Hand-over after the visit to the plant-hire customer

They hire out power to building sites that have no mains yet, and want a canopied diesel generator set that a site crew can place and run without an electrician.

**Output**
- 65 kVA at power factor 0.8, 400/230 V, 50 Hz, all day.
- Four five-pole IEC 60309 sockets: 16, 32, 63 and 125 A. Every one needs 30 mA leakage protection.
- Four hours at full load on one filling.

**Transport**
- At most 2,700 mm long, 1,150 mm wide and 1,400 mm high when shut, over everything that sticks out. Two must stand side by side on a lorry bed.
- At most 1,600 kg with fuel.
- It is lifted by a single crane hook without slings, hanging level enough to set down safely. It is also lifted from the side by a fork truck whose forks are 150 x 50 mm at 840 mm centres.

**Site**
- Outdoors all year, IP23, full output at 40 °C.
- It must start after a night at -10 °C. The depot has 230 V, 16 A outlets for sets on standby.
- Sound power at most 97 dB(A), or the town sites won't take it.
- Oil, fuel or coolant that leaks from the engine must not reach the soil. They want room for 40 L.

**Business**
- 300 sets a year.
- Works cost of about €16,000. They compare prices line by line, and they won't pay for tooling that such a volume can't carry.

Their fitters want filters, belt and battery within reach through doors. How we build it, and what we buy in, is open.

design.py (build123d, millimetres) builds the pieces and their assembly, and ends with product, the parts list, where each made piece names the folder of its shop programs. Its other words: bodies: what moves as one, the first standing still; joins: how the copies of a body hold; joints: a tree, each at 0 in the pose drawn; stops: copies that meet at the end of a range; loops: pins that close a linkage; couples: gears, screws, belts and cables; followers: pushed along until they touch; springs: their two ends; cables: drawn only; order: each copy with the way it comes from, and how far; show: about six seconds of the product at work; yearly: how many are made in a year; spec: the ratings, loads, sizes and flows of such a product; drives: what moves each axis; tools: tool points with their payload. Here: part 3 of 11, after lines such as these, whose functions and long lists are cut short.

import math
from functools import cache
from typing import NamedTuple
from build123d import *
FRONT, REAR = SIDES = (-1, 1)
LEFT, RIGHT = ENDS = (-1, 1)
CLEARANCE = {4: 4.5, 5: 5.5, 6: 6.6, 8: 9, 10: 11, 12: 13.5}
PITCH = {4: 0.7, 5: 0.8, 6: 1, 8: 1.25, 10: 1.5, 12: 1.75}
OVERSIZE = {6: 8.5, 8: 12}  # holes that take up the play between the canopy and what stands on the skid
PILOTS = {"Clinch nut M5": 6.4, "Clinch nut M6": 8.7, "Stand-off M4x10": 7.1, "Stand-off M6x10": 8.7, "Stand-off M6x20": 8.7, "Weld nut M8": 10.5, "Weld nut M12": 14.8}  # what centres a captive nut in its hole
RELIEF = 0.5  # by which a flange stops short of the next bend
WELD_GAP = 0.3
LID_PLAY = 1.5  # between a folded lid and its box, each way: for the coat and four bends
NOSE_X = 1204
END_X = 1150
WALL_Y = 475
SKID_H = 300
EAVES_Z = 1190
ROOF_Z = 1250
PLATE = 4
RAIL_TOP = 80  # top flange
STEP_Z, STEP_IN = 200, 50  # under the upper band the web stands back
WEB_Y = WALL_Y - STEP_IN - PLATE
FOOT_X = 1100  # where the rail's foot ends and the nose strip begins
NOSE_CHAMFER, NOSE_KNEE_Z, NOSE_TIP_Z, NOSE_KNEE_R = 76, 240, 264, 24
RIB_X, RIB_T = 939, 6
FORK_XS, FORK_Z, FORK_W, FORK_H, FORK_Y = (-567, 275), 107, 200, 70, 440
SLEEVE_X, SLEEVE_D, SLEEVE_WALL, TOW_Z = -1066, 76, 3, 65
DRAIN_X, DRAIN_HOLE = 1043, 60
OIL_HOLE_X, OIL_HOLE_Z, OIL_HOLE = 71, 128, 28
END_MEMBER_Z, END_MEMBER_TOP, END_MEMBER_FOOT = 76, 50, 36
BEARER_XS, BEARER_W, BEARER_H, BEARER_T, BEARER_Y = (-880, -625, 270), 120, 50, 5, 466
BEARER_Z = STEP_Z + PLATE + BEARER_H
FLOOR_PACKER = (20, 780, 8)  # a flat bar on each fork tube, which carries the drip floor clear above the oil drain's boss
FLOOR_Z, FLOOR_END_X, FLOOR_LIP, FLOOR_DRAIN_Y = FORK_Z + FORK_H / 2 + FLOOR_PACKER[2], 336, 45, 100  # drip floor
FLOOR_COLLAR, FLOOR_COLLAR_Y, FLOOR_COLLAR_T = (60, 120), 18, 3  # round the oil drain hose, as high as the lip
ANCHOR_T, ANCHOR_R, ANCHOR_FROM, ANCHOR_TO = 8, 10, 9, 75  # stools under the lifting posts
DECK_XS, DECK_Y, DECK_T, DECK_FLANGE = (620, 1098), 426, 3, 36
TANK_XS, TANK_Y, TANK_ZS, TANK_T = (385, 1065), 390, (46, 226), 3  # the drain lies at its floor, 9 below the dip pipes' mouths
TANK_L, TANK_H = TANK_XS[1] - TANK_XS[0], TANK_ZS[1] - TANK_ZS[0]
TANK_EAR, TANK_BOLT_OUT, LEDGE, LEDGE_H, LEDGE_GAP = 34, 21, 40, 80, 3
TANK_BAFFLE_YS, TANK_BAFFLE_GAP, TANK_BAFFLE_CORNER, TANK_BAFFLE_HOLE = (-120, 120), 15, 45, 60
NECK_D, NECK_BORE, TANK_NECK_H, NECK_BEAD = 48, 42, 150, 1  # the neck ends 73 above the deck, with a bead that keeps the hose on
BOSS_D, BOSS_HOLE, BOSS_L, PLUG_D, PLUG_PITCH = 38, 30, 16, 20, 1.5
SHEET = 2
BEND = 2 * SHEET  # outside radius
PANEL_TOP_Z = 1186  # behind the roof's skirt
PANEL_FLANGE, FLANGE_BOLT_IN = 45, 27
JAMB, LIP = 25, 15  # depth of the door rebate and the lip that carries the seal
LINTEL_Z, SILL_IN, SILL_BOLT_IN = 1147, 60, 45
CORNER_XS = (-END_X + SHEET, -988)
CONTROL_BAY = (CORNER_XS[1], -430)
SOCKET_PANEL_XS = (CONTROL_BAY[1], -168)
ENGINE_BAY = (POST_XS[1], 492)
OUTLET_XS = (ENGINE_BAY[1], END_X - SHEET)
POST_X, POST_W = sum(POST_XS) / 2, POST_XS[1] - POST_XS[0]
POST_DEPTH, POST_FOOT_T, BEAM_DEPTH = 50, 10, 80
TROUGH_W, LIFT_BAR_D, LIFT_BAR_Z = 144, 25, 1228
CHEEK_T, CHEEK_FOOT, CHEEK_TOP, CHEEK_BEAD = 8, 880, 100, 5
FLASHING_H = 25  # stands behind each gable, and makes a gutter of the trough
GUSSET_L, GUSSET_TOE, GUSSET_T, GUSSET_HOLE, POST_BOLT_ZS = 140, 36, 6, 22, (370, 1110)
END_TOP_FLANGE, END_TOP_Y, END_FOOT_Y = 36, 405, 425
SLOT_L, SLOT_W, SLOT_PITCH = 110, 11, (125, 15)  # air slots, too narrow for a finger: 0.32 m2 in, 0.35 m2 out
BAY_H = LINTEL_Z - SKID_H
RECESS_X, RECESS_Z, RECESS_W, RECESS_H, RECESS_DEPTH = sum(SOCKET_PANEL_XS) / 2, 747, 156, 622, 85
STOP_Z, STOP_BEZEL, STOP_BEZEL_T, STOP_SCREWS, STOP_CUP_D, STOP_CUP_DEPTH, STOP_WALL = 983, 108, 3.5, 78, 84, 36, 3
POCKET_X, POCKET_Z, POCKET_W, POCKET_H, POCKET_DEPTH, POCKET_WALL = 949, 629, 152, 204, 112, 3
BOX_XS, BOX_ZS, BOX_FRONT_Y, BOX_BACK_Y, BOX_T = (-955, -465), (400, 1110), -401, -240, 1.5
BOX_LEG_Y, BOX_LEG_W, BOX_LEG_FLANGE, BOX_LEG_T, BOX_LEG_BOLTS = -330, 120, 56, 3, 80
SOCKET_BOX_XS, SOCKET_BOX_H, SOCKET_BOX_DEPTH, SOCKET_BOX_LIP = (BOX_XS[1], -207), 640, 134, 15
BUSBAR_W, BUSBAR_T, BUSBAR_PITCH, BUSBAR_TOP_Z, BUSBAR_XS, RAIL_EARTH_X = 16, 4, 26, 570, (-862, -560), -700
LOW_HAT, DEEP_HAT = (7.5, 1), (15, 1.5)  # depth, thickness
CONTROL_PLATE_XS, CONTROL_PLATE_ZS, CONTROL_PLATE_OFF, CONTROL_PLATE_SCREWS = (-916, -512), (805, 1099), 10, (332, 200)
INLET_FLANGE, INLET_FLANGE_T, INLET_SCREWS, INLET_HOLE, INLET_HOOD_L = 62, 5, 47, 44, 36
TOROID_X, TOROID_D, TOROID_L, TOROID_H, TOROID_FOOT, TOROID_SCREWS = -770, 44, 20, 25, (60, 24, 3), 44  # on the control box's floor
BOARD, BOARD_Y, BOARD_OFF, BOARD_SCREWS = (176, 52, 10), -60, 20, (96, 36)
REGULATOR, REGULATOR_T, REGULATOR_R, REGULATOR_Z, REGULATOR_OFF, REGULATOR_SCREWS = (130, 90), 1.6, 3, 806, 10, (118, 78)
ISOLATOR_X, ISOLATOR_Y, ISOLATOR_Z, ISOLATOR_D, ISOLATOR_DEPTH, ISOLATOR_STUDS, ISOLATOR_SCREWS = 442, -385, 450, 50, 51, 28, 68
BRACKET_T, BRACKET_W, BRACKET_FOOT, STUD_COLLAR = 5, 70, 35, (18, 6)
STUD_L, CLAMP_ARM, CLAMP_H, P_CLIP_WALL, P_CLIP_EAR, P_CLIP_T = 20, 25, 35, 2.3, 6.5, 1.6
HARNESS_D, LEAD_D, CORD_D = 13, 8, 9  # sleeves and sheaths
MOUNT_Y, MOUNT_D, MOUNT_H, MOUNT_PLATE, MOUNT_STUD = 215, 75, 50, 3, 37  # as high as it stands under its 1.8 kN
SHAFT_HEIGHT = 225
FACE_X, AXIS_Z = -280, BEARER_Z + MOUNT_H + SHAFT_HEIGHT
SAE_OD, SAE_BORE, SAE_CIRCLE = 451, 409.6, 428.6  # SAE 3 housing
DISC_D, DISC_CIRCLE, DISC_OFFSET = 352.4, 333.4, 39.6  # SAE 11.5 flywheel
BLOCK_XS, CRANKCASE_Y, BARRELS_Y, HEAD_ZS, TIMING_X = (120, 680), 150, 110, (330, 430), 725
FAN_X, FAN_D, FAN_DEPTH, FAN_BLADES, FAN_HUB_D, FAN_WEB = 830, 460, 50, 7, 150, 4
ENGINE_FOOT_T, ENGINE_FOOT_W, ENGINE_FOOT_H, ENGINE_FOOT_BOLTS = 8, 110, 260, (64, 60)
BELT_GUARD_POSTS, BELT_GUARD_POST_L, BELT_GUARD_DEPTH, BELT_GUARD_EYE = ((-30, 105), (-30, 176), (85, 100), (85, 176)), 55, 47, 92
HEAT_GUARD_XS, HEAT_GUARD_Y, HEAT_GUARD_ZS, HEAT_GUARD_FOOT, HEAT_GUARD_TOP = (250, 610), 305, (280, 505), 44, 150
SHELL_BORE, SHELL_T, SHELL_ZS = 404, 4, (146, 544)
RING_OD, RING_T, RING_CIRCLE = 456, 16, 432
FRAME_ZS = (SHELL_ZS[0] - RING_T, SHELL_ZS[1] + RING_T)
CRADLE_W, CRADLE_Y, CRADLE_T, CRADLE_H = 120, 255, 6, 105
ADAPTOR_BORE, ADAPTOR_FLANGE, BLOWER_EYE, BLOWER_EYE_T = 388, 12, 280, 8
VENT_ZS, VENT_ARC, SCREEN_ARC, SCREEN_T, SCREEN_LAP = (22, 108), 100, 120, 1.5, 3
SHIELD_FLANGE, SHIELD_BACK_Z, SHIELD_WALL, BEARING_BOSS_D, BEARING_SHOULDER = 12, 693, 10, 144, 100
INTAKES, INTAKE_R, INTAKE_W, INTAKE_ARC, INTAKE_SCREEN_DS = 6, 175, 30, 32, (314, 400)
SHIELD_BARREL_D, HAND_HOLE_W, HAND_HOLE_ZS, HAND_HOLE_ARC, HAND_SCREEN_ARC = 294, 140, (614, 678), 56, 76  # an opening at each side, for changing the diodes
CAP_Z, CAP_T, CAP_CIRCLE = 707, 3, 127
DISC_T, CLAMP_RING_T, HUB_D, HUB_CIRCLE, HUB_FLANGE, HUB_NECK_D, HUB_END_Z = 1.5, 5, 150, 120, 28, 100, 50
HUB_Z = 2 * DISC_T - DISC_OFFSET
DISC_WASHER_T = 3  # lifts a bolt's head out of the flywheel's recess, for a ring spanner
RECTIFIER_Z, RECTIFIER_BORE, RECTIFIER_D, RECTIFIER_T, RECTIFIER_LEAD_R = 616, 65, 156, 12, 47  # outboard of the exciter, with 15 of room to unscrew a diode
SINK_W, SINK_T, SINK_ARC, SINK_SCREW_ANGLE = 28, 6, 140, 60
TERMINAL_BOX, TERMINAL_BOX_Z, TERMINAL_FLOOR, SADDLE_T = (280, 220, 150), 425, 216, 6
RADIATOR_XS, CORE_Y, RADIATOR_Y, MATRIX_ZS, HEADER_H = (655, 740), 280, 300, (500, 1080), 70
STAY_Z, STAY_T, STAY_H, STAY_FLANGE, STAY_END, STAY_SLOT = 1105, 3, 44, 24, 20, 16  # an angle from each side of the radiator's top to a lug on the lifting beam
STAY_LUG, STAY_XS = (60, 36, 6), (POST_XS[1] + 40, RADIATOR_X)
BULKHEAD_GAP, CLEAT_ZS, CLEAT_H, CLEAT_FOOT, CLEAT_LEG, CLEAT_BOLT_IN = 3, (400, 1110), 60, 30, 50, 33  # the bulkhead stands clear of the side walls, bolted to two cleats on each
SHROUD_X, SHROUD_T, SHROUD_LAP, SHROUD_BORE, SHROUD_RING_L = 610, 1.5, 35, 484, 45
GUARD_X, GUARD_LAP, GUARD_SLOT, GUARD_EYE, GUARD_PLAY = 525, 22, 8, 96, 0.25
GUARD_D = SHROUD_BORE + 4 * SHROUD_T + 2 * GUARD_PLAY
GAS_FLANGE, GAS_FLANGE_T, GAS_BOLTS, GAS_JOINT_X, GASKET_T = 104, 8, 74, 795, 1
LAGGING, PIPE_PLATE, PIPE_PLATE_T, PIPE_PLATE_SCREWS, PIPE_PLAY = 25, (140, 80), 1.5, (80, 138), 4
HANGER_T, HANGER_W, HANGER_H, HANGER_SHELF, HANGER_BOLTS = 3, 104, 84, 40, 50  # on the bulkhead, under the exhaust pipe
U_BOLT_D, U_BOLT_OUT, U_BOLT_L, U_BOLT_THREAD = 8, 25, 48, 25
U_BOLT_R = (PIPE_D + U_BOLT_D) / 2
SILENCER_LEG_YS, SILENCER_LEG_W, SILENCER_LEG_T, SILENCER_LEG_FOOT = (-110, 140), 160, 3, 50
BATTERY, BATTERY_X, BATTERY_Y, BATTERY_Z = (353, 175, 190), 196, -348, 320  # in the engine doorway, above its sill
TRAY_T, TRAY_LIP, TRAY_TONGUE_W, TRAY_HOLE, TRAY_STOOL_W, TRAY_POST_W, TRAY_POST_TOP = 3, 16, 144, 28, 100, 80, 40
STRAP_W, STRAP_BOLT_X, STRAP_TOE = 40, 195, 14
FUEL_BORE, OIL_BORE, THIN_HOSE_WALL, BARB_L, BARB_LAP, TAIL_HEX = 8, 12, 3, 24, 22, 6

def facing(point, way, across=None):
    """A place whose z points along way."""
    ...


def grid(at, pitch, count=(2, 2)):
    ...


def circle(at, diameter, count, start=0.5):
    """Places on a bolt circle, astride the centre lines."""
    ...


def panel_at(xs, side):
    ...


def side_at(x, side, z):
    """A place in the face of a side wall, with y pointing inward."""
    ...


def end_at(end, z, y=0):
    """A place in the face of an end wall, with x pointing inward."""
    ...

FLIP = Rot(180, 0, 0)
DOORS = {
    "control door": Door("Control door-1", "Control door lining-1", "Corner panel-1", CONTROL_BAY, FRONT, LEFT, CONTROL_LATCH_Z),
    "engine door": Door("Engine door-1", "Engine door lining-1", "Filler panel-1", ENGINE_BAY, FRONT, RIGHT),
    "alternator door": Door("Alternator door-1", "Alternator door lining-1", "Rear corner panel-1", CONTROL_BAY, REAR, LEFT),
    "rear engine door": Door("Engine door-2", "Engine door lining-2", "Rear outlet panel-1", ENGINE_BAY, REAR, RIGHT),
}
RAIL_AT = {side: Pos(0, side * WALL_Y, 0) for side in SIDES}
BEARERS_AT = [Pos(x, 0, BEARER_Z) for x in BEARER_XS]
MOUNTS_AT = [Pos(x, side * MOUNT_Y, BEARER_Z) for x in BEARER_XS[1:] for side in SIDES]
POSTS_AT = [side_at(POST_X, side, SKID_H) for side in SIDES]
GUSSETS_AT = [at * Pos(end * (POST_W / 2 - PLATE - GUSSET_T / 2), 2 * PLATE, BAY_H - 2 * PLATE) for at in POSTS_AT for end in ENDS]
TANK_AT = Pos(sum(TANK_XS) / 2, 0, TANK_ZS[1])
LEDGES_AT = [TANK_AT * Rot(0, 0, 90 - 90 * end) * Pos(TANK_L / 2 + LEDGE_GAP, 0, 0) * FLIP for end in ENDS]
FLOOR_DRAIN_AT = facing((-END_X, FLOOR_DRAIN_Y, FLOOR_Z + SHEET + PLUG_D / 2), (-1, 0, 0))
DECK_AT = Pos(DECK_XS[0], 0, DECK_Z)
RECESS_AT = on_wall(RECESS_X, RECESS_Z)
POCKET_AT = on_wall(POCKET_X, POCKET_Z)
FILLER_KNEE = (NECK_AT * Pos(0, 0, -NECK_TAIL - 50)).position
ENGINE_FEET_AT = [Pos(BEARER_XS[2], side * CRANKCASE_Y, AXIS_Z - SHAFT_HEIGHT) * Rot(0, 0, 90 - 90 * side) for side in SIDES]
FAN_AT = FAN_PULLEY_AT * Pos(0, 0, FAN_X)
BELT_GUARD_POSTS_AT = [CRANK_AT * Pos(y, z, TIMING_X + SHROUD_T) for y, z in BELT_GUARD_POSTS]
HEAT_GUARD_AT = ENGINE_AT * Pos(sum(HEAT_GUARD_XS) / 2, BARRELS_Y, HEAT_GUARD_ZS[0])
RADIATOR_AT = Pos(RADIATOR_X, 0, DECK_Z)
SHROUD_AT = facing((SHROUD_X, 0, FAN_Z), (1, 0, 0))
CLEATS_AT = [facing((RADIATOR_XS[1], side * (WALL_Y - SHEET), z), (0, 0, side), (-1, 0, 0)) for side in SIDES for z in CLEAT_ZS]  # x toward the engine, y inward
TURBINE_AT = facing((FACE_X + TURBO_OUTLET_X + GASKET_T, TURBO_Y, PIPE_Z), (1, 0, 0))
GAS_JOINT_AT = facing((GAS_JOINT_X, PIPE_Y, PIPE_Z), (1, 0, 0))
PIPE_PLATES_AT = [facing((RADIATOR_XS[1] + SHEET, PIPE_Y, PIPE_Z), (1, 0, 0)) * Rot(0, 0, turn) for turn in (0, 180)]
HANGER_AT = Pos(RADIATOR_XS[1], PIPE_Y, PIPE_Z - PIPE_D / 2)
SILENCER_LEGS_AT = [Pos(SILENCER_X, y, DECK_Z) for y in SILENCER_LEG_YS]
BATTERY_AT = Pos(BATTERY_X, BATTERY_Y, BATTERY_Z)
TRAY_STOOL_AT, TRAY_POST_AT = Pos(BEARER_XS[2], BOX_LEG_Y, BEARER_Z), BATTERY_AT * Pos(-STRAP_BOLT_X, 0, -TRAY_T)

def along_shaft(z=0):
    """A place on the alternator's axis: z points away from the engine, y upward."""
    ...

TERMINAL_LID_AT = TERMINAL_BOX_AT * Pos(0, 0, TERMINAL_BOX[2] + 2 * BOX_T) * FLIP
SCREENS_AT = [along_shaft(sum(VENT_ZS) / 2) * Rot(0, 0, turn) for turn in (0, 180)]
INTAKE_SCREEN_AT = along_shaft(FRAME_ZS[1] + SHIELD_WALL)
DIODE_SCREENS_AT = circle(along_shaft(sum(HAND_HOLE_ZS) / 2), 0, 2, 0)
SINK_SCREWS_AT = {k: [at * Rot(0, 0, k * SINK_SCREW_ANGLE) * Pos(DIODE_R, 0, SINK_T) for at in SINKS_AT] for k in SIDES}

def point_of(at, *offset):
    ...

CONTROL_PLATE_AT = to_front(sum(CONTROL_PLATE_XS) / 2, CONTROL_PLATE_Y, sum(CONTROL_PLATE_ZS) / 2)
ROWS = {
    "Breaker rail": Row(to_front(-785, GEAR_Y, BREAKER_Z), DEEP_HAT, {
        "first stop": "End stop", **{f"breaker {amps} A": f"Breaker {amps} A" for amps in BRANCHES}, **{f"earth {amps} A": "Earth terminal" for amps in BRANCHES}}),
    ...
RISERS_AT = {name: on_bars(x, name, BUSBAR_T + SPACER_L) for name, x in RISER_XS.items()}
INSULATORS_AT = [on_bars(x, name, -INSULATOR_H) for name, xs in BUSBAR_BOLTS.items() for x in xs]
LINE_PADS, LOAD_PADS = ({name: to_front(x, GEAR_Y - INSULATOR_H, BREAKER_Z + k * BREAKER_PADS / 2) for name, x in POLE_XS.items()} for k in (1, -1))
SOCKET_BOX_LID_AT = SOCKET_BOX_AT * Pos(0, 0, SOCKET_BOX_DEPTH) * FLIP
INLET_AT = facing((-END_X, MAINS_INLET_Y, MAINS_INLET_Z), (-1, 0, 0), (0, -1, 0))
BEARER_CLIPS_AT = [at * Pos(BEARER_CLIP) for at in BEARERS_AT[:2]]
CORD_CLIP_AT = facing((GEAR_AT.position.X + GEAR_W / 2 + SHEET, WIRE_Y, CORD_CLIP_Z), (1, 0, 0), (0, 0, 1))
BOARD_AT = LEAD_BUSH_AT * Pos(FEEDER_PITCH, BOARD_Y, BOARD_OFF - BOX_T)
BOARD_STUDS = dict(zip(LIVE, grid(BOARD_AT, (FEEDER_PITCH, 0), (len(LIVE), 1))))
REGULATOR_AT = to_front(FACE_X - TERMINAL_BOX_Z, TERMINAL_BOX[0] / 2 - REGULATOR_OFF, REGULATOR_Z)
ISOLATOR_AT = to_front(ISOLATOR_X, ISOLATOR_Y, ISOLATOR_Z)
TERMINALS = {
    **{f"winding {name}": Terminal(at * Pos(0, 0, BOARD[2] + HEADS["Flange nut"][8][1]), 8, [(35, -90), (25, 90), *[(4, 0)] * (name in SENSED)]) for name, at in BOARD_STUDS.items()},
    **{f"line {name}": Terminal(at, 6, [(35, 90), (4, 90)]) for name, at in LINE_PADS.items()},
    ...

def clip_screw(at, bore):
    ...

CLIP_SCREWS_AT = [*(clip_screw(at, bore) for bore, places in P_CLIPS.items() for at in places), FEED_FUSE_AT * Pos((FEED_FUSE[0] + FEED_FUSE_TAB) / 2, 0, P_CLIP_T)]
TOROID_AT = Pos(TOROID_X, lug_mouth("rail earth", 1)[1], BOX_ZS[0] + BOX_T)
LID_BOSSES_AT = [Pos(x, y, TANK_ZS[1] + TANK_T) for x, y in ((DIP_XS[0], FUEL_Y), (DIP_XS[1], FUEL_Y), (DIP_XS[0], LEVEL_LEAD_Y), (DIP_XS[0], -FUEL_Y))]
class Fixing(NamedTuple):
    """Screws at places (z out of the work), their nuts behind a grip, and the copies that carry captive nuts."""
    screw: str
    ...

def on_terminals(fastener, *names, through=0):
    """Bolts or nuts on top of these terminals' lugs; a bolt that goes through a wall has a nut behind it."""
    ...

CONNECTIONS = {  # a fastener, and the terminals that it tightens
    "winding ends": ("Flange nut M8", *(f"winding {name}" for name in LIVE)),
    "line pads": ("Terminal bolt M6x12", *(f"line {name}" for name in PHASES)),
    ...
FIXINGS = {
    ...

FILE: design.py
    "engine feet": Fixing("Flange bolt M12x30", [place for at in ENGINE_FEET_AT for place in grid(at * Pos(0, ENGINE_FOOT_T, SHAFT_HEIGHT - 20) * Rot(-90, 0, 0), ENGINE_FOOT_BOLTS)]),
    "mounts below": Fixing("", MOUNTS_AT, "Flange nut M12", BEARER_T),
    "cradle mounts": Fixing("", [at * Pos(0, 0, MOUNT_H) * FLIP for at in MOUNTS_AT[:2]], "Flange nut M12", CRADLE_T),
    "engine mounts": Fixing("", [at * Pos(0, 0, MOUNT_H) * FLIP for at in MOUNTS_AT[2:]], "Flange nut M12", ENGINE_FOOT_T),
    "housing": Fixing("Bolt M10x30", circle(along_shaft(ADAPTOR_FLANGE), SAE_CIRCLE, 12)),
    "flywheel": Fixing("Washer bolt M10x20", [at * Pos(0, 0, DISC_WASHER_T) * Rot(0, 0, 30) for at in circle(along_shaft(HUB_Z), DISC_CIRCLE, 8)]),
    "hub": Fixing("Flange bolt M12x30", circle(along_shaft(-DISC_OFFSET - CLAMP_RING_T) * FLIP, HUB_CIRCLE, 8)),
    "adaptor": Fixing("Bolt M10x25", circle(along_shaft(FRAME_ZS[0] - ADAPTOR_FLANGE) * FLIP, RING_CIRCLE, 8)),
    "shield": Fixing("Bolt M10x25", circle(along_shaft(FRAME_ZS[1] + SHIELD_FLANGE), RING_CIRCLE, 8)),
    "bearing cap": Fixing("Button screw M6x16", circle(along_shaft(CAP_Z + CAP_T), CAP_CIRCLE, 4)),
    "screens": Fixing("Button screw M5x8", [at * Rot(0, 0, k * (VENT_ARC + SCREEN_ARC) / 4) * Pos(SHELL_BORE / 2 + SCREEN_T, 0) * Rot(0, 90, 0) for at in SCREENS_AT for k in (-1, 1)]),
    "intake screen": Fixing("Button screw M5x8", circle(INTAKE_SCREEN_AT * Pos(0, 0, SCREEN_T), 2 * INTAKE_R, INTAKES // 2, 0)),
    "diode screens": Fixing("Button screw M5x8", [at * Rot(0, 0, k * (HAND_HOLE_ARC + HAND_SCREEN_ARC) / 4) * Pos(SHIELD_BARREL_D / 2 + SCREEN_T, 0) * Rot(0, 90, 0) for at in DIODE_SCREENS_AT for k in (-1, 1)]),
    "heat sinks": Fixing("Button screw M5x25", [at * Pos(0, 0, -SINK_T - RECTIFIER_T) * FLIP for places in SINK_SCREWS_AT.values() for at in places]),
    "sink nuts": Fixing("", [at * FLIP for at in SINK_SCREWS_AT[-1]], "Flange nut M5"),
    "belt guard": Fixing("Flange bolt M8x16", [at * Pos(0, 0, BELT_GUARD_POST_L + SHROUD_T) for at in BELT_GUARD_POSTS_AT]),
    "heat guard": Fixing("Flange bolt M8x16", grid(HEAT_GUARD_AT * Pos(0, SHROUD_T, 16 - HEAT_GUARD_FOOT) * Rot(-90, 0, 0), (150, 0), (3, 1))),
    "pipe plates": Fixing("Button screw M5x8", grid(PIPE_PLATES_AT[0] * Pos(0, 0, PIPE_PLATE_T), PIPE_PLATE_SCREWS), "Clinch nut M5", PIPE_PLATE_T + SHEET, ["Bulkhead-1"] * 4),
    "terminal lid": Fixing("Button screw M6x12", [TERMINAL_LID_AT * Pos(k * ((TERMINAL_BOX[0] + LID_PLAY) / 2 + BOX_T), y, 18) * Rot(0, 90 * k, 0) for k in (-1, 1) for y in (-70, 70)],
                           "Clinch nut M6", 2 * BOX_T + LID_PLAY / 2, ["Terminal box-1"] * 4),
    "fan": Fixing("Flange bolt M8x20", circle(FAN_AT * Pos(0, 0, FAN_WEB), 54, 4)),
    "radiator": Fixing("Flange bolt M8x20", grid(RADIATOR_AT * Pos(0, 0, PLATE), (45, 2 * RADIATOR_Y + 50)), "Weld nut M8", PLATE + DECK_T, ["Deck-1"] * 4),
    "shroud": Fixing("Button screw M6x12", [facing((RADIATOR_XS[0] + 20, side * (RADIATOR_Y + SHROUD_T), z), (0, side, 0)) for side in SIDES for z in (560, 1020)]),
    "fan guard": Fixing("Button screw M5x8", [at * Rot(0, 90, 0) for at in circle(SHROUD_AT * Pos(0, 0, GUARD_LAP / 2 - SHROUD_RING_L), GUARD_D, 6, 0)],
                        "Clinch nut M5", 2 * SHROUD_T + GUARD_PLAY, ["Shroud ring-1"] * 6),
    "bulkhead": Fixing("Flange bolt M8x20", grid(facing((RADIATOR_XS[1] + SHEET, 0, sum(MATRIX_ZS) / 2), (1, 0, 0)), (CORE_Y + RADIATOR_Y, 260), (2, 3))),
    "cleats": Fixing("Flange bolt M8x20", [at * facing((-SHEET, CLEAT_BOLT_IN, 0), (-1, 0, 0)) for at in CLEATS_AT], "Weld nut M8", 2 * SHEET, [f"Bulkhead cleat-{k}" for k, _ in enumerate(CLEATS_AT, 1)]),
    "stay lugs": Fixing("Flange bolt M8x20", [facing((STAY_XS[0], side * (RADIATOR_Y + STAY_T), STAY_Z), (0, side, 0)) for side in SIDES], "Flange nut M8", STAY_T + STAY_LUG[2]),
    "radiator stays": Fixing("Flange bolt M8x16", [facing((STAY_XS[1], side * (RADIATOR_Y + STAY_T), STAY_Z), (0, side, 0)) for side in SIDES]),
    "turbine": Fixing("Exhaust bolt M8x20", grid(TURBINE_AT * Pos(0, 0, GAS_FLANGE_T), (GAS_BOLTS,) * 2)),
    "gas joint": Fixing("Exhaust bolt M8x30", grid(GAS_JOINT_AT * Pos(0, 0, GAS_FLANGE_T), (GAS_BOLTS,) * 2), "Exhaust nut M8", 2 * GAS_FLANGE_T + GASKET_T),
    "hanger": Fixing("Exhaust bolt M8x20", grid(HANGER_AT * facing((-HANGER_T, 0, 15 - HANGER_H), (-1, 0, 0)), (HANGER_BOLTS, 0), (2, 1)), "Exhaust nut M8", HANGER_T + SHEET),
    "U-bolt": Fixing("", grid(HANGER_AT * Pos(-U_BOLT_OUT, 0), (0, 2 * U_BOLT_R), (1, 2)), "Exhaust nut M8", HANGER_T),
    "silencer": Fixing("Flange bolt M8x20", [at * Pos(x, 30, SILENCER_LEG_T) for at in SILENCER_LEGS_AT for x in (-45, 45)], "Weld nut M8", SILENCER_LEG_T + DECK_T, ["Deck-1"] * 4),
    "breaker rail": Fixing("Button screw M5x8", ROWS["Breaker rail"].screws, "Clinch nut M5", DEEP_HAT[1] + SHEET, ["Gear plate-1"] * 2),
    "control rails": Fixing("Button screw M5x8", ROWS["Device rail"].screws + ROWS["Terminal rail"].screws, "Clinch nut M5", LOW_HAT[1] + SHEET, ["Control plate-1"] * 4),
    "control plate": Fixing("Button screw M6x10", grid(CONTROL_PLATE_AT, CONTROL_PLATE_SCREWS), "Stand-off M6x10", SHEET, ["Control box-1"] * 4),
    "insulators": Fixing("Button screw M6x10", [at * Pos(0, 0, -SHEET) * FLIP for at in INSULATORS_AT]),
    "load pads": Fixing("Terminal bolt M6x12", [at * Pos(0, 0, BUSBAR_T) for at in LOAD_PADS.values()]),
    "risers": Fixing("Terminal bolt M6x25", [at * Pos(0, 0, BUSBAR_T) for at in RISERS_AT.values()]),
    "socket box lid": Fixing("Button screw M5x8", [SOCKET_BOX_LID_AT * Pos(x, k * SOCKET_BOX_H / 2, 9) * Rot(-90 * k, 0, 0) for k in (-1, 1) for x in (-80, 80)],
                             "Clinch nut M5", 2 * BOX_T + LID_PLAY / 2, ["Socket box lid-1"] * 4),
    "mains inlet": Fixing("Button screw M5x16", grid(INLET_AT * Pos(0, 0, INLET_FLANGE_T), (INLET_SCREWS,) * 2), "Nut M5", INLET_FLANGE_T + PLATE),
    "bearer clips": Fixing("Button screw M5x12", [clip_screw(at, CORD_D) for at in BEARER_CLIPS_AT], "Clinch nut M5", P_CLIP_T + BEARER_T, ["Bearer-1", "Bearer-2"]),
    "toroid": Fixing("Button screw M5x8", grid(TOROID_AT * Pos(0, 0, TOROID_FOOT[2]), (TOROID_SCREWS, 0), (2, 1)), "Clinch nut M5", TOROID_FOOT[2] + BOX_T, ["Control box-1"] * 2),
    "board": Fixing("Button screw M6x20", grid(BOARD_AT * Pos(0, 0, BOARD[2]), BOARD_SCREWS), "Stand-off M6x20", BOARD[2], ["Terminal box-1"] * 4),
    "board studs": Fixing("Flange bolt M8x35", [at * FLIP for at in BOARD_STUDS.values()], "Flange nut M8", BOARD[2]),
    "regulator": Fixing("Button screw M4x8", grid(REGULATOR_AT * Pos(0, 0, REGULATOR_T), REGULATOR_SCREWS), "Stand-off M4x10", REGULATOR_T, ["Terminal box-1"] * 4),
    "isolator": Fixing("Button screw M6x20", grid(ISOLATOR_AT * Pos(0, 0, BRACKET_T), (0, ISOLATOR_SCREWS), (1, 2)), "Flange nut M6", 2 * BRACKET_T),
    "head clips": Fixing("Button screw M5x12", [at for at in CLIP_SCREWS_AT if at.position.Z > AXIS_Z + HEAD_ZS[0]]),
    "block clips": Fixing("Button screw M5x12", [at for at in CLIP_SCREWS_AT if at.position.Z < AXIS_Z + HEAD_ZS[0]]),
    "cord clip": Fixing("Button screw M5x8", [clip_screw(CORD_CLIP_AT, CORD_D)], "Clinch nut M5", P_CLIP_T + SHEET, ["Gear plate-1"]),
    "second earth": Fixing("Bolt M10x30", [Rot(0, 0, 180) * TERMINALS["skid earth"].at], "Flange nut M10", PLATE),
    "skid earth": on_terminals("Bolt M10x30", "skid earth", through=PLATE),
    "cradle earth": on_terminals("Bolt M10x25", "cradle earth", through=CRADLE_T),
    **{name: on_terminals(fastener, *terminals) for name, (fastener, *terminals) in CONNECTIONS.items()},
}


def size_of(fastener):
    """Thread and length from a name such as Bolt M10x30; a nut has no length."""
    return tuple(int(number) for number in fastener.rpartition("M")[2].split("x"))


def fastener_copies():
    """Every screw and nut as (piece, copy, fixing, place, host)."""
    rows, count = [], {}
    for name, fixing in FIXINGS.items():
        for piece, places, hosts in ((fixing.screw, fixing.places, ()), (fixing.nut, fixing.nut_places, fixing.hosts)):
            for k, place in enumerate(places if piece else ()):
                count[piece] = count.get(piece, 0) + 1
                rows.append((piece, f"{piece}-{count[piece]}", name, place, hosts[k] if hosts else None))
    return rows


FASTENERS = fastener_copies()


def places_of(fastener):
    return [place for piece, _, _, place, _ in FASTENERS if piece == fastener]


# ---------------------------------------------------------------- Features
UP = (Align.CENTER, Align.CENTER, Align.MIN)
DOWN = (Align.CENTER, Align.CENTER, Align.MAX)
CUT = Mode.SUBTRACT


def across(axis, at=0):
    """The sketch plane square to an axis; its coordinates are (y, z), (x, z) or (x, y)."""
    return {"X": Plane.YZ.offset(at), "Y": Plane.XZ.offset(-at), "Z": Plane.XY.offset(at)}[axis]


def outline(*corners):
    """A polygon of corners (u, v), or (u, v, radius) where they are rounded."""
    with BuildSketch() as sketch:
        Polygon(*(corner[:2] for corner in corners), align=None)
        for u, v, *radius in corners:
            if radius and radius[0]:
                fillet(sketch.vertices().sort_by_distance((u, v, 0))[0], radius[0])
    return sketch.sketch


def prism(sketch, axis, start, end, mode=Mode.ADD):
    """Extrudes a sketch along an axis, from start to end."""
    extrude(across(axis, start) * sketch, amount=end - start, dir=getattr(Axis, axis).direction, mode=mode)


def folded(corners, thickness=SHEET, radius=None):
    """The section of a folded sheet. One face runs through the corners, the metal lies to its left; bends have an inside radius of one thickness unless given."""
    points = [Vector(corner[:2]) for corner in corners]
    lefts = [(b - a).normalized().rotate(Axis.Z, 90) for a, b in zip(points, points[1:])]
    face, back = [], []
    for corner, point, before, after in zip(corners, points, lefts[:1] + lefts, lefts + lefts[-1:]):
        inside, turn = corner[2] if len(corner) > 2 else radius or thickness, before.cross(after).Z
        radii = (0, 0) if abs(turn) < 1e-9 else (inside + thickness, inside)[::1 if turn > 0 else -1]
        behind = point + (before + after) * (thickness / (1 + before.dot(after)))
        face.append((point.X, point.Y, radii[0]))
        back.append((behind.X, behind.Y, radii[1]))
    return outline(*face, *back[::-1])


def channel(width, depth, thickness=SHEET, radius=None):
    """A folded U, its back on v = 0 and open toward depth."""
    corners = [(-width / 2, depth), (-width / 2, 0), (width / 2, 0), (width / 2, depth)]
    return folded(corners if depth > 0 else corners[::-1], thickness, radius)


def pan(width, height, depth, thickness=SHEET):
    """A sheet on z = 0 with four edges folded up and closed corners."""
    notch = 2 * (2 * thickness + RELIEF)
    with BuildPart() as part:
        prism(channel(width, depth, thickness), "Y", (notch - height) / 2, (height - notch) / 2)
        prism(channel(height, depth, thickness), "X", (notch - width) / 2, (width - notch) / 2)
        with BuildSketch(Plane.XY.offset(notch / 2)):
            with GridLocations(width - thickness, 0, 2, 1):
                Rectangle(thickness, height - 2 * (thickness + WELD_GAP))
            with GridLocations(0, height - thickness, 1, 2):
                Rectangle(width - 2 * (thickness + WELD_GAP), thickness)
        extrude(amount=depth - notch / 2)
    return part.part


def block(xs, ys, zs, mode=Mode.ADD):
    with Locations((sum(xs) / 2, sum(ys) / 2, sum(zs) / 2)):
        Box(abs(xs[1] - xs[0]), abs(ys[1] - ys[0]), abs(zs[1] - zs[0]), mode=mode)


def boss(axis, centres, diameter, start, end, mode=Mode.ADD):
    """Round bosses, or bores, along an axis."""
    with BuildSketch() as sketch:
        with Locations(*centres):
            Circle(diameter / 2)
    prism(sketch.sketch, axis, start, end, mode)


def turned(*corners, mode=Mode.ADD):
    """Revolves corners (radius, z) about z."""
    revolve(Plane.XZ * outline(*corners), Axis.Z, mode=mode)


def crowned(diameter, start, rim, top, edge):
    """A round boss on z whose face swells from the height of its rim to that of its top."""
    radius, rise = diameter / 2, top - rim
    with BuildSketch() as sketch:
        with BuildLine():
            Polyline((0, top), (0, start), (radius, start), (radius, rim))
            RadiusArc((0, top), (radius, rim), (radius ** 2 + rise ** 2) / (2 * rise))
        make_face()
        fillet(sketch.vertices().sort_by_distance((radius, rim, 0))[0], edge)
    revolve(Plane.XZ * sketch.sketch, Axis.Z)


def sector(radii, zs, arc, middle=0, mode=Mode.ADD):
    """Part of a ring about z."""
    section = outline((radii[0], zs[0]), (radii[1], zs[0]), (radii[1], zs[1]), (radii[0], zs[1]))
    revolve(Rot(0, 0, middle - arc / 2) * (Plane.XZ * section), Axis.Z, arc, mode=mode)


def ring(outside, bore, length):
    with BuildPart() as part:
        with BuildSketch():
            Circle(outside / 2)
            Circle(bore / 2, mode=CUT)
        extrude(amount=length)
    return part.part


def rod(diameter, length):
    with BuildPart() as part:
        Cylinder(diameter / 2, length)
    return part.part


def strip(length, width, thickness):
    with BuildPart() as part:
        Box(length, width, thickness, align=UP)
    return part.part


def grille(outside, eye, thickness, spoke):
    """A disc with ring slots between six spokes."""
    with BuildPart() as part:
        add(ring(outside, eye, thickness))
        with BuildSketch():
            for radius in range(int(outside / 2) - 10, eye // 2 + GUARD_SLOT + 2, -GUARD_SLOT - 3):
                Circle(radius)
                Circle(radius - GUARD_SLOT, mode=CUT)
            for angle in (0, 60, 120):
                Rectangle(outside, spoke, rotation=angle, mode=CUT)
        extrude(amount=thickness, mode=CUT)
    return part.part


def holes(at, *names, kind="clear"):
    """The holes of these fixings in a piece that stands at that place: clear, tapped, or for the pilots of captive nuts."""
    for fixing in (FIXINGS[name] for name in names):
        thread, length = size_of(fixing.screw) if fixing.screw else (*size_of(fixing.nut), fixing.grip)
        diameter = PILOTS[fixing.nut] if kind == "pilot" else thread if kind == "tapped" else CLEARANCE[thread]
        beyond = 3 * PITCH[thread] if kind == "tapped" else size_of(fixing.nut)[1] if fixing.nut.startswith("Stand-off") else 1
        with Locations(*(at.inverse() * place * Pos(0, 0, 1) for place in fixing.places)):
            Cylinder(diameter / 2, 1 + length + beyond, align=DOWN, mode=CUT)


def air_slots(fields, columns, rows):
    with Locations(*fields), GridLocations(*SLOT_PITCH, columns, rows):
        Box(SLOT_L, SLOT_W, 3 * SHEET, mode=CUT)


def tube_along(route, outside, bore, radius):
    """A bent tube; its origin is the first point of its route."""
    with BuildPart() as part:
        with BuildLine() as line:
            FilletPolyline(*(Vector(point) - Vector(route[0]) for point in route), radius=radius)
        with BuildSketch(Plane((0, 0, 0), z_dir=Vector(route[1]) - Vector(route[0]))):
            Circle(outside / 2)
            Circle(bore / 2, mode=CUT)
        sweep(path=line.wire())
    return part.part


def wall_holes(at, places, diameter, length=0):
    """Round or long holes through a sheet wall at these places, in a piece that stands at that one."""
    for place in places:
        extrude(at.inverse() * place * oval(diameter, length), amount=3 * SHEET, both=True, mode=CUT)


def oval(diameter, length=0):
    with BuildSketch() as sketch:
        SlotOverall(length, diameter) if length > diameter else Circle(diameter / 2)
    return sketch.sketch


def barb(place, bore, sunk=5):
    """A hose barb, with its waterway."""
    with Locations(place * Pos(0, 0, -sunk)):
        Cylinder(bore / 2, BARB_L + sunk, align=UP)
        Cylinder(bore / 2 - 1, BARB_L + sunk, align=UP, mode=CUT)


def blind_hole(place, diameter=6, depth=5):
    with Locations(place):
        Cylinder(diameter / 2, depth, align=DOWN, mode=CUT)


# ---------------------------------------------------------------- Skid and tank
@cache
def make_front_rail():
    web_end, knee = NOSE_X - PLATE, PLATE * math.tan(math.radians(22.5))
    low, high = 2 * PLATE + RELIEF, STEP_Z - PLATE - RELIEF
    toe = web_end - (NOSE_CHAMFER + knee - low)
    with BuildPart() as rail:
        section = folded([(RAIL_TOP, SKID_H), (0, SKID_H), (0, STEP_Z), (STEP_IN, STEP_Z), (STEP_IN, PLATE), (0, PLATE)], PLATE)
        prism(section, "X", PLATE - END_X, END_X - PLATE)
        for end in ENDS:  # the web alone runs on into the noses
            block((end * FOOT_X, end * END_X), (0, RAIL_TOP), (0, high), CUT)
            nose = outline((end * FOOT_X, low), (end * toe, low), (end * web_end, NOSE_CHAMFER + knee, PLATE), (end * web_end, high), (end * FOOT_X, high))
            prism(nose, "Y", STEP_IN, STEP_IN + PLATE)
        with BuildSketch(across("Y", STEP_IN + PLATE)):
            with Locations(*((x, FORK_Z) for x in FORK_XS)):
                RectangleRounded(FORK_W + WELD_GAP, FORK_H + WELD_GAP, 2 * PLATE)
            for x, z, diameter in ((SLEEVE_X, TOW_Z, SLEEVE_D + WELD_GAP), (DRAIN_X, TOW_Z, DRAIN_HOLE), (OIL_HOLE_X, OIL_HOLE_Z, OIL_HOLE)):
                with Locations((x, z)):
                    Circle(diameter / 2)
        extrude(amount=PLATE, mode=CUT)
        holes(RAIL_AT[FRONT], "posts")
        holes(RAIL_AT[FRONT], "panel feet", "sills", "deck", kind="pilot")
    return rail.part


def make_rear_rail():
    with BuildPart() as rail:
        mirror(make_front_rail(), Plane.XZ)
    return rail.part


@cache
def make_nose_strip():
    reach, half = NOSE_X - FOOT_X, (STEP_IN + PLATE) / 2
    tip = END_X - FOOT_X + PLATE * math.sin(math.atan2(NOSE_TIP_Z - NOSE_KNEE_Z, NOSE_X - END_X - PLATE / 2))
    with BuildPart() as part:
        section = folded([(0, 0), (reach - NOSE_CHAMFER, 0), (reach, NOSE_CHAMFER), (reach, NOSE_KNEE_Z, NOSE_KNEE_R), (tip, NOSE_TIP_Z)], PLATE)
        prism(section, "Y", -half, half)
    return part.part


@cache
def make_rail_rib():
    with BuildPart() as rib:
        prism(outline((0, PLATE), (STEP_IN, PLATE, RIB_T), (STEP_IN, STEP_Z, RIB_T), (0, STEP_Z)), "X", -RIB_T / 2, RIB_T / 2)
    return rib.part


@cache
def make_tow_sleeve():
    return ring(SLEEVE_D, SLEEVE_D - 2 * SLEEVE_WALL, STEP_IN + PLATE)


@cache
def make_fork_tube():
    with BuildPart() as tube:
        with BuildSketch(Plane.XZ):
            RectangleRounded(FORK_W, FORK_H, 2 * PLATE)
            RectangleRounded(FORK_W - 2 * PLATE, FORK_H - 2 * PLATE, PLATE, mode=CUT)
        extrude(amount=FORK_Y, both=True)
    return tube.part


@cache
def make_end_member():
    half = WALL_Y - RAIL_TOP - 1
    with BuildPart() as member:
        prism(folded([(END_MEMBER_TOP, SKID_H), (0, SKID_H), (0, END_MEMBER_Z), (END_MEMBER_FOOT, END_MEMBER_Z)], PLATE), "Y", -half, half)
        for side in SIDES:  # ears close the rails' ends
            corners = [(half, END_MEMBER_Z + 2 * PLATE + RELIEF), (WEB_Y, END_MEMBER_Z + 2 * PLATE + RELIEF), (WEB_Y, STEP_Z), (WALL_Y, STEP_Z), (WALL_Y, SKID_H),
                       (half + PLATE, SKID_H), (half + PLATE, SKID_H - 3 * PLATE), (half, SKID_H - 3 * PLATE)]
            prism(outline(*((side * y, z) for y, z in corners)), "X", 0, PLATE)
        holes(end_at(LEFT, 0), "skid earth")
        holes(end_at(LEFT, 0), "end feet", kind="pilot")
    return member.part


def make_inlet_member():  # the left end member, which carries the mains inlet and the drip floor's drain
    with BuildPart() as member:
        add(make_end_member())
        wall_holes(end_at(LEFT, 0), [INLET_AT], INLET_HOLE)
        wall_holes(end_at(LEFT, 0), [FLOOR_DRAIN_AT], PLUG_D)
        holes(end_at(LEFT, 0), "mains inlet")
    return member.part


@cache
def make_bearer():
    with BuildPart() as bearer:
        prism(channel(BEARER_W, -BEARER_H, BEARER_T), "Y", -BEARER_Y, BEARER_Y)
        holes(BEARERS_AT[1], "mounts below")
        holes(BEARERS_AT[1], "box legs", "bearer clips", kind="pilot")
    return bearer.part


def make_drip_floor():
    with BuildPart() as floor:
        prism(folded([(PLATE - END_X, 0), (FLOOR_END_X, 0), (FLOOR_END_X, FLOOR_LIP)]), "Y", -WEB_Y, WEB_Y)
        with BuildSketch():  # for the oil drain hose
            with Locations((OIL_HOLE_X, FLOOR_COLLAR_Y)):
                RectangleRounded(*(size - 2 * FLOOR_COLLAR_T for size in FLOOR_COLLAR), FLOOR_COLLAR_T)
        extrude(amount=SHEET, mode=CUT)
    return floor.part

def make_floor_packer():
    return strip(*FLOOR_PACKER)


def make_floor_collar():
    with BuildPart() as collar:
        with BuildSketch():
            RectangleRounded(*FLOOR_COLLAR, 2 * FLOOR_COLLAR_T)
            RectangleRounded(*(size - 2 * FLOOR_COLLAR_T for size in FLOOR_COLLAR), FLOOR_COLLAR_T, mode=CUT)
        extrude(amount=FLOOR_LIP - SHEET)
    return collar.part


@cache
def make_lifting_anchor():
    depth = SKID_H - STEP_Z - 2 * PLATE
    shoulder, heel = -ANCHOR_T - ANCHOR_R - RELIEF, ANCHOR_FROM - PLATE - depth
    with BuildPart() as anchor:
        prism(channel(POST_W, -depth, ANCHOR_T, ANCHOR_R), "Y", ANCHOR_FROM, ANCHOR_TO)
        for x in (-POST_W / 2, POST_W / 2 - ANCHOR_T):  # both legs reach the rail's band, and are welded to it
            prism(outline((PLATE, shoulder), (PLATE, heel), (ANCHOR_FROM, -depth), (ANCHOR_FROM, shoulder)), "X", x, x + ANCHOR_T)
        holes(POSTS_AT[0] * Pos(0, 0, -PLATE), "posts", kind="pilot")
    return anchor.part


@cache
def make_tank_ledge():
    with BuildPart() as ledge:
        prism(outline((0, 0), (LEDGE, 0), (LEDGE, PLATE), (PLATE, PLATE), (PLATE, LEDGE_H), (0, LEDGE_H)), "Y", -WEB_Y, WEB_Y)
        holes(LEDGES_AT[0], "tank", kind="pilot")
    return ledge.part


def make_battery_tray():  # its tongues take the strap and the isolator
    with BuildPart() as tray:
        prism(Pos(0, -TRAY_T) * channel(BATTERY[1] + 2 * (TRAY_T + RELIEF), TRAY_LIP, TRAY_T), "X", -BATTERY[0] / 2, BATTERY[0] / 2)
        block((-STRAP_BOLT_X - STRAP_TOE, ISOLATOR_X + BRACKET_W / 2 - BATTERY_X), (-TRAY_TONGUE_W / 2, TRAY_TONGUE_W / 2), (-TRAY_T, 0))
        boss("Z", [point_of(BATTERY_AT.inverse() * at)[:2] for at in FIXINGS["tray stool"].places], TRAY_HOLE, -TRAY_T, 0, CUT)  # for a socket
        holes(BATTERY_AT, "tray post")
        holes(BATTERY_AT, "battery", kind="pilot")
    return tray.part


def make_tray_stool():  # welded under the battery tray, and bolted to the engine's bearer
    with BuildPart() as stool:
        prism(channel(TRAY_STOOL_W, BATTERY_Z - TRAY_T - BEARER_Z, TRAY_T), "Y", -BOX_LEG_W / 2, BOX_LEG_W / 2)
        holes(TRAY_STOOL_AT, "tray stool")
    return stool.part


def make_tray_post():  # stands on the drip floor under the tray's other end
    with BuildPart() as part:
        prism(folded([(STRAP_TOE, 0), (STRAP_TOE - TRAY_POST_TOP, 0), (STRAP_TOE - TRAY_POST_TOP, FLOOR_Z + SHEET + TRAY_T - BATTERY_Z)], PLATE), "Y", -TRAY_POST_W / 2, TRAY_POST_W / 2)
        holes(TRAY_POST_AT, "tray post", kind="pilot")
    return part.part


def make_battery_strap():
    half, top, foot = BATTERY[0] / 2 + RELIEF, BATTERY[2], STRAP_BOLT_X + STRAP_TOE
    with BuildPart() as strap:
        prism(folded([(-foot, 0), (-half, 0), (-half, top), (half, top), (half, 0), (foot, 0)]), "Y", -STRAP_W / 2, STRAP_W / 2)
        holes(BATTERY_AT, "battery", "tray post")
    return strap.part


def make_deck():  # carries radiator and silencer above the tank
    length = DECK_XS[1] - DECK_XS[0]
    with BuildPart() as deck:
        prism(Pos(length / 2, 0) * channel(length, -DECK_FLANGE, DECK_T), "Y", -TANK_Y, TANK_Y)
        block((2 * DECK_T + RELIEF, length - 2 * DECK_T - RELIEF), (-DECK_Y, DECK_Y), (-DECK_T, 0))
        boss("Z", [(FILLER_KNEE.X - DECK_XS[0], FILLER_KNEE.Y)], NECK_D + 40, -DECK_T, 0, CUT)
        holes(DECK_AT, "deck")
        holes(DECK_AT, "radiator", "silencer", kind="pilot")
    return deck.part


def make_tank_shell():
    with BuildPart() as shell:
        prism(channel(TANK_L, TANK_H, TANK_T), "Y", TANK_T - TANK_Y, TANK_Y - TANK_T)
    return shell.part


@cache
def make_tank_wall():
    with BuildPart() as wall:
        prism(outline((-TANK_L / 2, 0), (-TANK_L / 2, -TANK_H, 2 * TANK_T), (TANK_L / 2, -TANK_H, 2 * TANK_T), (TANK_L / 2, 0)), "Y", 0, TANK_T)
    return wall.part


def make_tank_drain_wall():
    with BuildPart() as wall:
        add(make_tank_wall())
        boss("Y", [(DRAIN_X - TANK_AT.position.X, TOW_Z - TANK_ZS[1])], BOSS_HOLE, 0, TANK_T, CUT)
    return wall.part


@cache
def make_tank_baffle():  # fuel passes at its lower corners, air above it
    half, height, corner = TANK_L / 2 - TANK_T, TANK_H - TANK_T - TANK_BAFFLE_GAP, TANK_BAFFLE_CORNER
    with BuildPart() as baffle:
        prism(outline((corner - half, 0), (half - corner, 0), (half, corner), (half, height), (-half, height), (-half, corner)), "Y", -TANK_T / 2, TANK_T / 2)
        boss("Y", grid(Pos(0, height / 2), (half / 2, 0), (3, 1)), TANK_BAFFLE_HOLE, -TANK_T, TANK_T, CUT)
    return baffle.part


def make_tank_lid():
    with BuildPart() as lid:
        with BuildSketch():
            RectangleRounded(TANK_L + 2 * TANK_EAR, 2 * TANK_Y, 8)
            with Locations((FILLER_KNEE.X - TANK_AT.position.X, FILLER_KNEE.Y)):
                Circle((NECK_D + WELD_GAP) / 2, mode=CUT)
        extrude(amount=TANK_T)
        wall_holes(TANK_AT, LID_BOSSES_AT, BOSS_HOLE)
        holes(TANK_AT, "tank")
    return lid.part


NECK_OUTSIDE = [(NECK_D / 2, 0), *((NECK_D / 2 + k * NECK_BEAD, TANK_NECK_H - below) for k, below in ((0, 7), (1, 6), (1, 4), (-1, 0)))]


def make_tank_neck():
    with BuildPart() as neck:
        turned(*NECK_OUTSIDE, (NECK_BORE / 2, TANK_NECK_H), (NECK_BORE / 2, 0))
    return neck.part


BOSS_OUTSIDE = [((BOSS_HOLE - WELD_GAP) / 2 - 1, TANK_T - BOSS_L), ((BOSS_HOLE - WELD_GAP) / 2, TANK_T - BOSS_L + 1), ((BOSS_HOLE - WELD_GAP) / 2, 0), (BOSS_D / 2, 0), (BOSS_D / 2, TANK_T)]


@cache
def make_tapped_boss():
    with BuildPart() as part:
        turned(*BOSS_OUTSIDE, (PLUG_D / 2, TANK_T), (PLUG_D / 2, TANK_T - BOSS_L))
    return part.part


def make_drain_plug():
    with BuildPart() as plug:
        Cylinder(PLUG_D / 2, 14, align=DOWN)
        Cylinder(12.5, 4, align=UP)
        with BuildSketch():
            RegularPolygon(19 / 2, 6, major_radius=False)
        extrude(amount=12)
    return plug.part


# ---------------------------------------------------------------- Lifting hoop
def post(side):
    with BuildPart() as part:
        prism(channel(POST_W, POST_DEPTH, PLATE), "Z", 0, BAY_H - PLATE)
        holes(POSTS_AT[side > 0], "post sides", kind="pilot")
    return part.part


def make_front_post():
    with BuildPart() as part:
        add(post(FRONT))
        boss("Y", [(0, STOP_Z - SKID_H)], STOP_CUP_D + 2 * STOP_WALL + 1, 0, PLATE, CUT)
        holes(POSTS_AT[0], "stop")
    return part.part


def make_rear_post():
    return post(REAR)


@cache
def make_post_foot():
    with BuildPart() as foot:
        with BuildSketch():
            with Locations((0, (RAIL_TOP + PLATE) / 2)):
                RectangleRounded(POST_W - 2 * PLATE - WELD_GAP, RAIL_TOP - PLATE, 6)
        extrude(amount=POST_FOOT_T)
        holes(POSTS_AT[0], "posts")
    return foot.part


@cache
def make_post_lip():  # carries the engine door's seal and takes its cam
    half = BAY_H / 2 - LIP - 1
    with BuildPart() as lip:
        prism(folded([(0, PANEL_FLANGE), (0, JAMB), (LIP, JAMB)]), "Z", -half, half)
    return lip.part


def make_lifting_beam():
    half = WALL_Y - POST_DEPTH
    with BuildPart() as beam:
        prism(channel(POST_W, -BEAM_DEPTH, PLATE), "Y", -half, half)
        with BuildSketch():  # the ends lie on the posts
            Rectangle(POST_W - 6 * PLATE, 2 * WALL_Y)
            with GridLocations(0, WALL_Y + half + PLATE, 1, 2):
                Rectangle(POST_W, POST_DEPTH - PLATE)
        extrude(amount=-PLATE)
    return beam.part


@cache
def make_knee_gusset():  # laps the flanges of post and beam
    with BuildPart() as gusset:
        prism(outline((0, 0, GUSSET_T), (0, -GUSSET_L, GUSSET_T), (GUSSET_TOE, -GUSSET_L, GUSSET_T), (GUSSET_L, -GUSSET_TOE, GUSSET_T), (GUSSET_L, 0, GUSSET_T)), "X", -GUSSET_T / 2, GUSSET_T / 2)
        boss("X", [(FLANGE_BOLT_IN - 2 * PLATE, POST_BOLT_ZS[1] - GUSSETS_AT[0].position.Z)], GUSSET_HOLE, -GUSSET_T, GUSSET_T, CUT)  # round the post's weld nut
    return gusset.part


@cache
def make_lifting_cheek():
    height = ROOF_Z - LINTEL_Z
    with BuildPart() as cheek:
        prism(outline((-CHEEK_FOOT / 2, 0), (CHEEK_FOOT / 2, 0), (CHEEK_FOOT / 2, 12), (CHEEK_TOP / 2, height, 80), (-CHEEK_TOP / 2, height, 80), (-CHEEK_FOOT / 2, 12)), "X", -CHEEK_T / 2, CHEEK_T / 2)
        boss("X", [(0, LIFT_BAR_Z - LINTEL_Z)], LIFT_BAR_D + WELD_GAP, -CHEEK_T, CHEEK_T, CUT)
    return cheek.part


def make_lifting_bar():
    """42CrMo4 +QT, 750 MPa at yield; welded all round to both faces of each cheek, preheated to 250 C."""
    with BuildPart() as bar:
        boss("X", [(0, 0)], LIFT_BAR_D, 1 - TROUGH_W / 2, TROUGH_W / 2 - 1)
    return bar.part


@cache
def make_trough_flashing():  # welded tight along the beam
    back = POST_W / 2 - RELIEF
    with BuildPart() as flashing:
        prism(folded([(TROUGH_W / 2 - CHEEK_BEAD, 0), (back, 0), (back, FLASHING_H)]), "Y", -WALL_Y, WALL_Y)
    return flashing.part


# ---------------------------------------------------------------- Walls and roof
def wall_panel(xs, jamb, side):
    """A side panel with a door rebate at one edge, a bolting flange at the other and a foot flange."""
    width, foot = xs[1] - xs[0], BEND + RELIEF
    left = [(-LIP, JAMB), (0, JAMB)] if jamb == LEFT else [(0, PANEL_FLANGE)]
    right = [(width, JAMB), (width + LIP, JAMB)] if jamb == RIGHT else [(width, PANEL_FLANGE)]
    edge = 0 if jamb == LEFT else width
    with BuildPart() as panel:
        prism(folded([*left, (0, 0), (width, 0), *right]), "Z", foot, PANEL_TOP_Z - SKID_H)
        prism(folded([(0, PANEL_FLANGE), (0, 0), (PANEL_FLANGE, 0)]), "X", foot, width - foot)
        block((edge - LIP, edge + LIP), (JAMB - SHEET - RELIEF, PANEL_FLANGE), (BAY_H - LIP - 1, PANEL_TOP_Z), CUT)  # room for the lintel's lip
        if side == REAR:
            mirror(about=Plane.XZ, mode=Mode.REPLACE)
        holes(panel_at(xs, side), "panel feet", "post sides", "buffers")
        holes(panel_at(xs, side), "skirts", "corners", *(f"{name} leaves" for name, door in DOORS.items() if door.side == side), kind="pilot")
    return panel.part


def make_corner_panel():
    return wall_panel(CORNER_XS, RIGHT, FRONT)


def make_socket_panel():
    at = panel_at(SOCKET_PANEL_XS, FRONT)
    with BuildPart() as panel:
        add(wall_panel(SOCKET_PANEL_XS, LEFT, FRONT))
        with BuildSketch(at.inverse() * RECESS_AT):
            Rectangle(RECESS_W + 2 * SHEET + 4, RECESS_H + 2 * SHEET + 4)
        extrude(amount=-SHEET, mode=CUT)
        wall_holes(at, FIXINGS["recess"].places, OVERSIZE[6])
    return panel.part


def make_filler_panel():
    at = panel_at(OUTLET_XS, FRONT)
    with BuildPart() as panel:
        add(wall_panel(OUTLET_XS, LEFT, FRONT))
        with BuildSketch(at.inverse() * POCKET_AT):
            RectangleRounded(POCKET_W + 2 * POCKET_WALL + 1, POCKET_H + 2 * POCKET_WALL + 1, 9)
        extrude(amount=-SHEET, mode=CUT)
        holes(at, "pocket shield")
        holes(at, "pocket", kind="pilot")
    return panel.part


def make_rear_corner_panel():
    return wall_panel(CORNER_XS, RIGHT, REAR)


def make_rear_middle_panel():
    return wall_panel(SOCKET_PANEL_XS, LEFT, REAR)


def make_rear_outlet_panel():
    return wall_panel(OUTLET_XS, LEFT, REAR)


def lintel(bay):
    half = (bay[1] - bay[0]) / 2 - RELIEF
    with BuildPart() as part:
        prism(folded([(0, PANEL_TOP_Z - LINTEL_Z), (0, 0), (JAMB, 0), (JAMB, -LIP)]), "X", -half, half)
        holes(side_at(sum(bay) / 2, FRONT, LINTEL_Z), "skirts", kind="pilot")
    return part.part


@cache
def make_wide_lintel():
    return lintel(CONTROL_BAY)


@cache
def make_narrow_lintel():
    return lintel(ENGINE_BAY)


def sill(bay):
    half = (bay[1] - bay[0]) / 2 - LIP - RELIEF
    with BuildPart() as part:
        prism(folded([(JAMB, LIP), (JAMB, 0), (SILL_IN, 0)]), "X", -half, half)
        holes(side_at(sum(bay) / 2, FRONT, SKID_H), "sills")
    return part.part


@cache
def make_wide_sill():
    return sill(CONTROL_BAY)


@cache
def make_narrow_sill():
    return sill(ENGINE_BAY)


def under_roof(foot_z, gap):
    """The canopy's cross-section from foot_z up, a gap inside walls and roof; v = 0 is the roof's top."""
    inset = SHEET + gap
    knee, slope = inset * math.tan(math.radians(22.5)), ROOF_Z - EAVES_Z
    half = [(WALL_Y - gap, foot_z - ROOF_Z), (WALL_Y - gap, -slope - knee, SHEET), (WALL_Y + SHEET - slope - knee, -inset, SHEET)]
    return outline(*half, *((-corner[0], *corner[1:]) for corner in half[::-1]))


def end_panel(end):
    foot, top = SKID_H - ROOF_Z, -SHEET
    with BuildPart() as panel:
        prism(under_roof(SKID_H + BEND + RELIEF, RELIEF), "X", 0, SHEET)
        block((0, SHEET), (-END_TOP_Y - SHEET, END_TOP_Y + SHEET), (top - BEND - SHEET, 0), CUT)
        prism(folded([(END_TOP_FLANGE, top), (0, top), (0, top - END_TOP_FLANGE)]), "Y", -END_TOP_Y, END_TOP_Y)
        prism(folded([(0, foot + PANEL_FLANGE), (0, foot), (PANEL_FLANGE, foot)]), "Y", -END_FOOT_Y, END_FOOT_Y)
        holes(end_at(end, ROOF_Z), "end feet", "corners")
        holes(end_at(end, ROOF_Z), "roof ends", kind="pilot")
    return panel.part
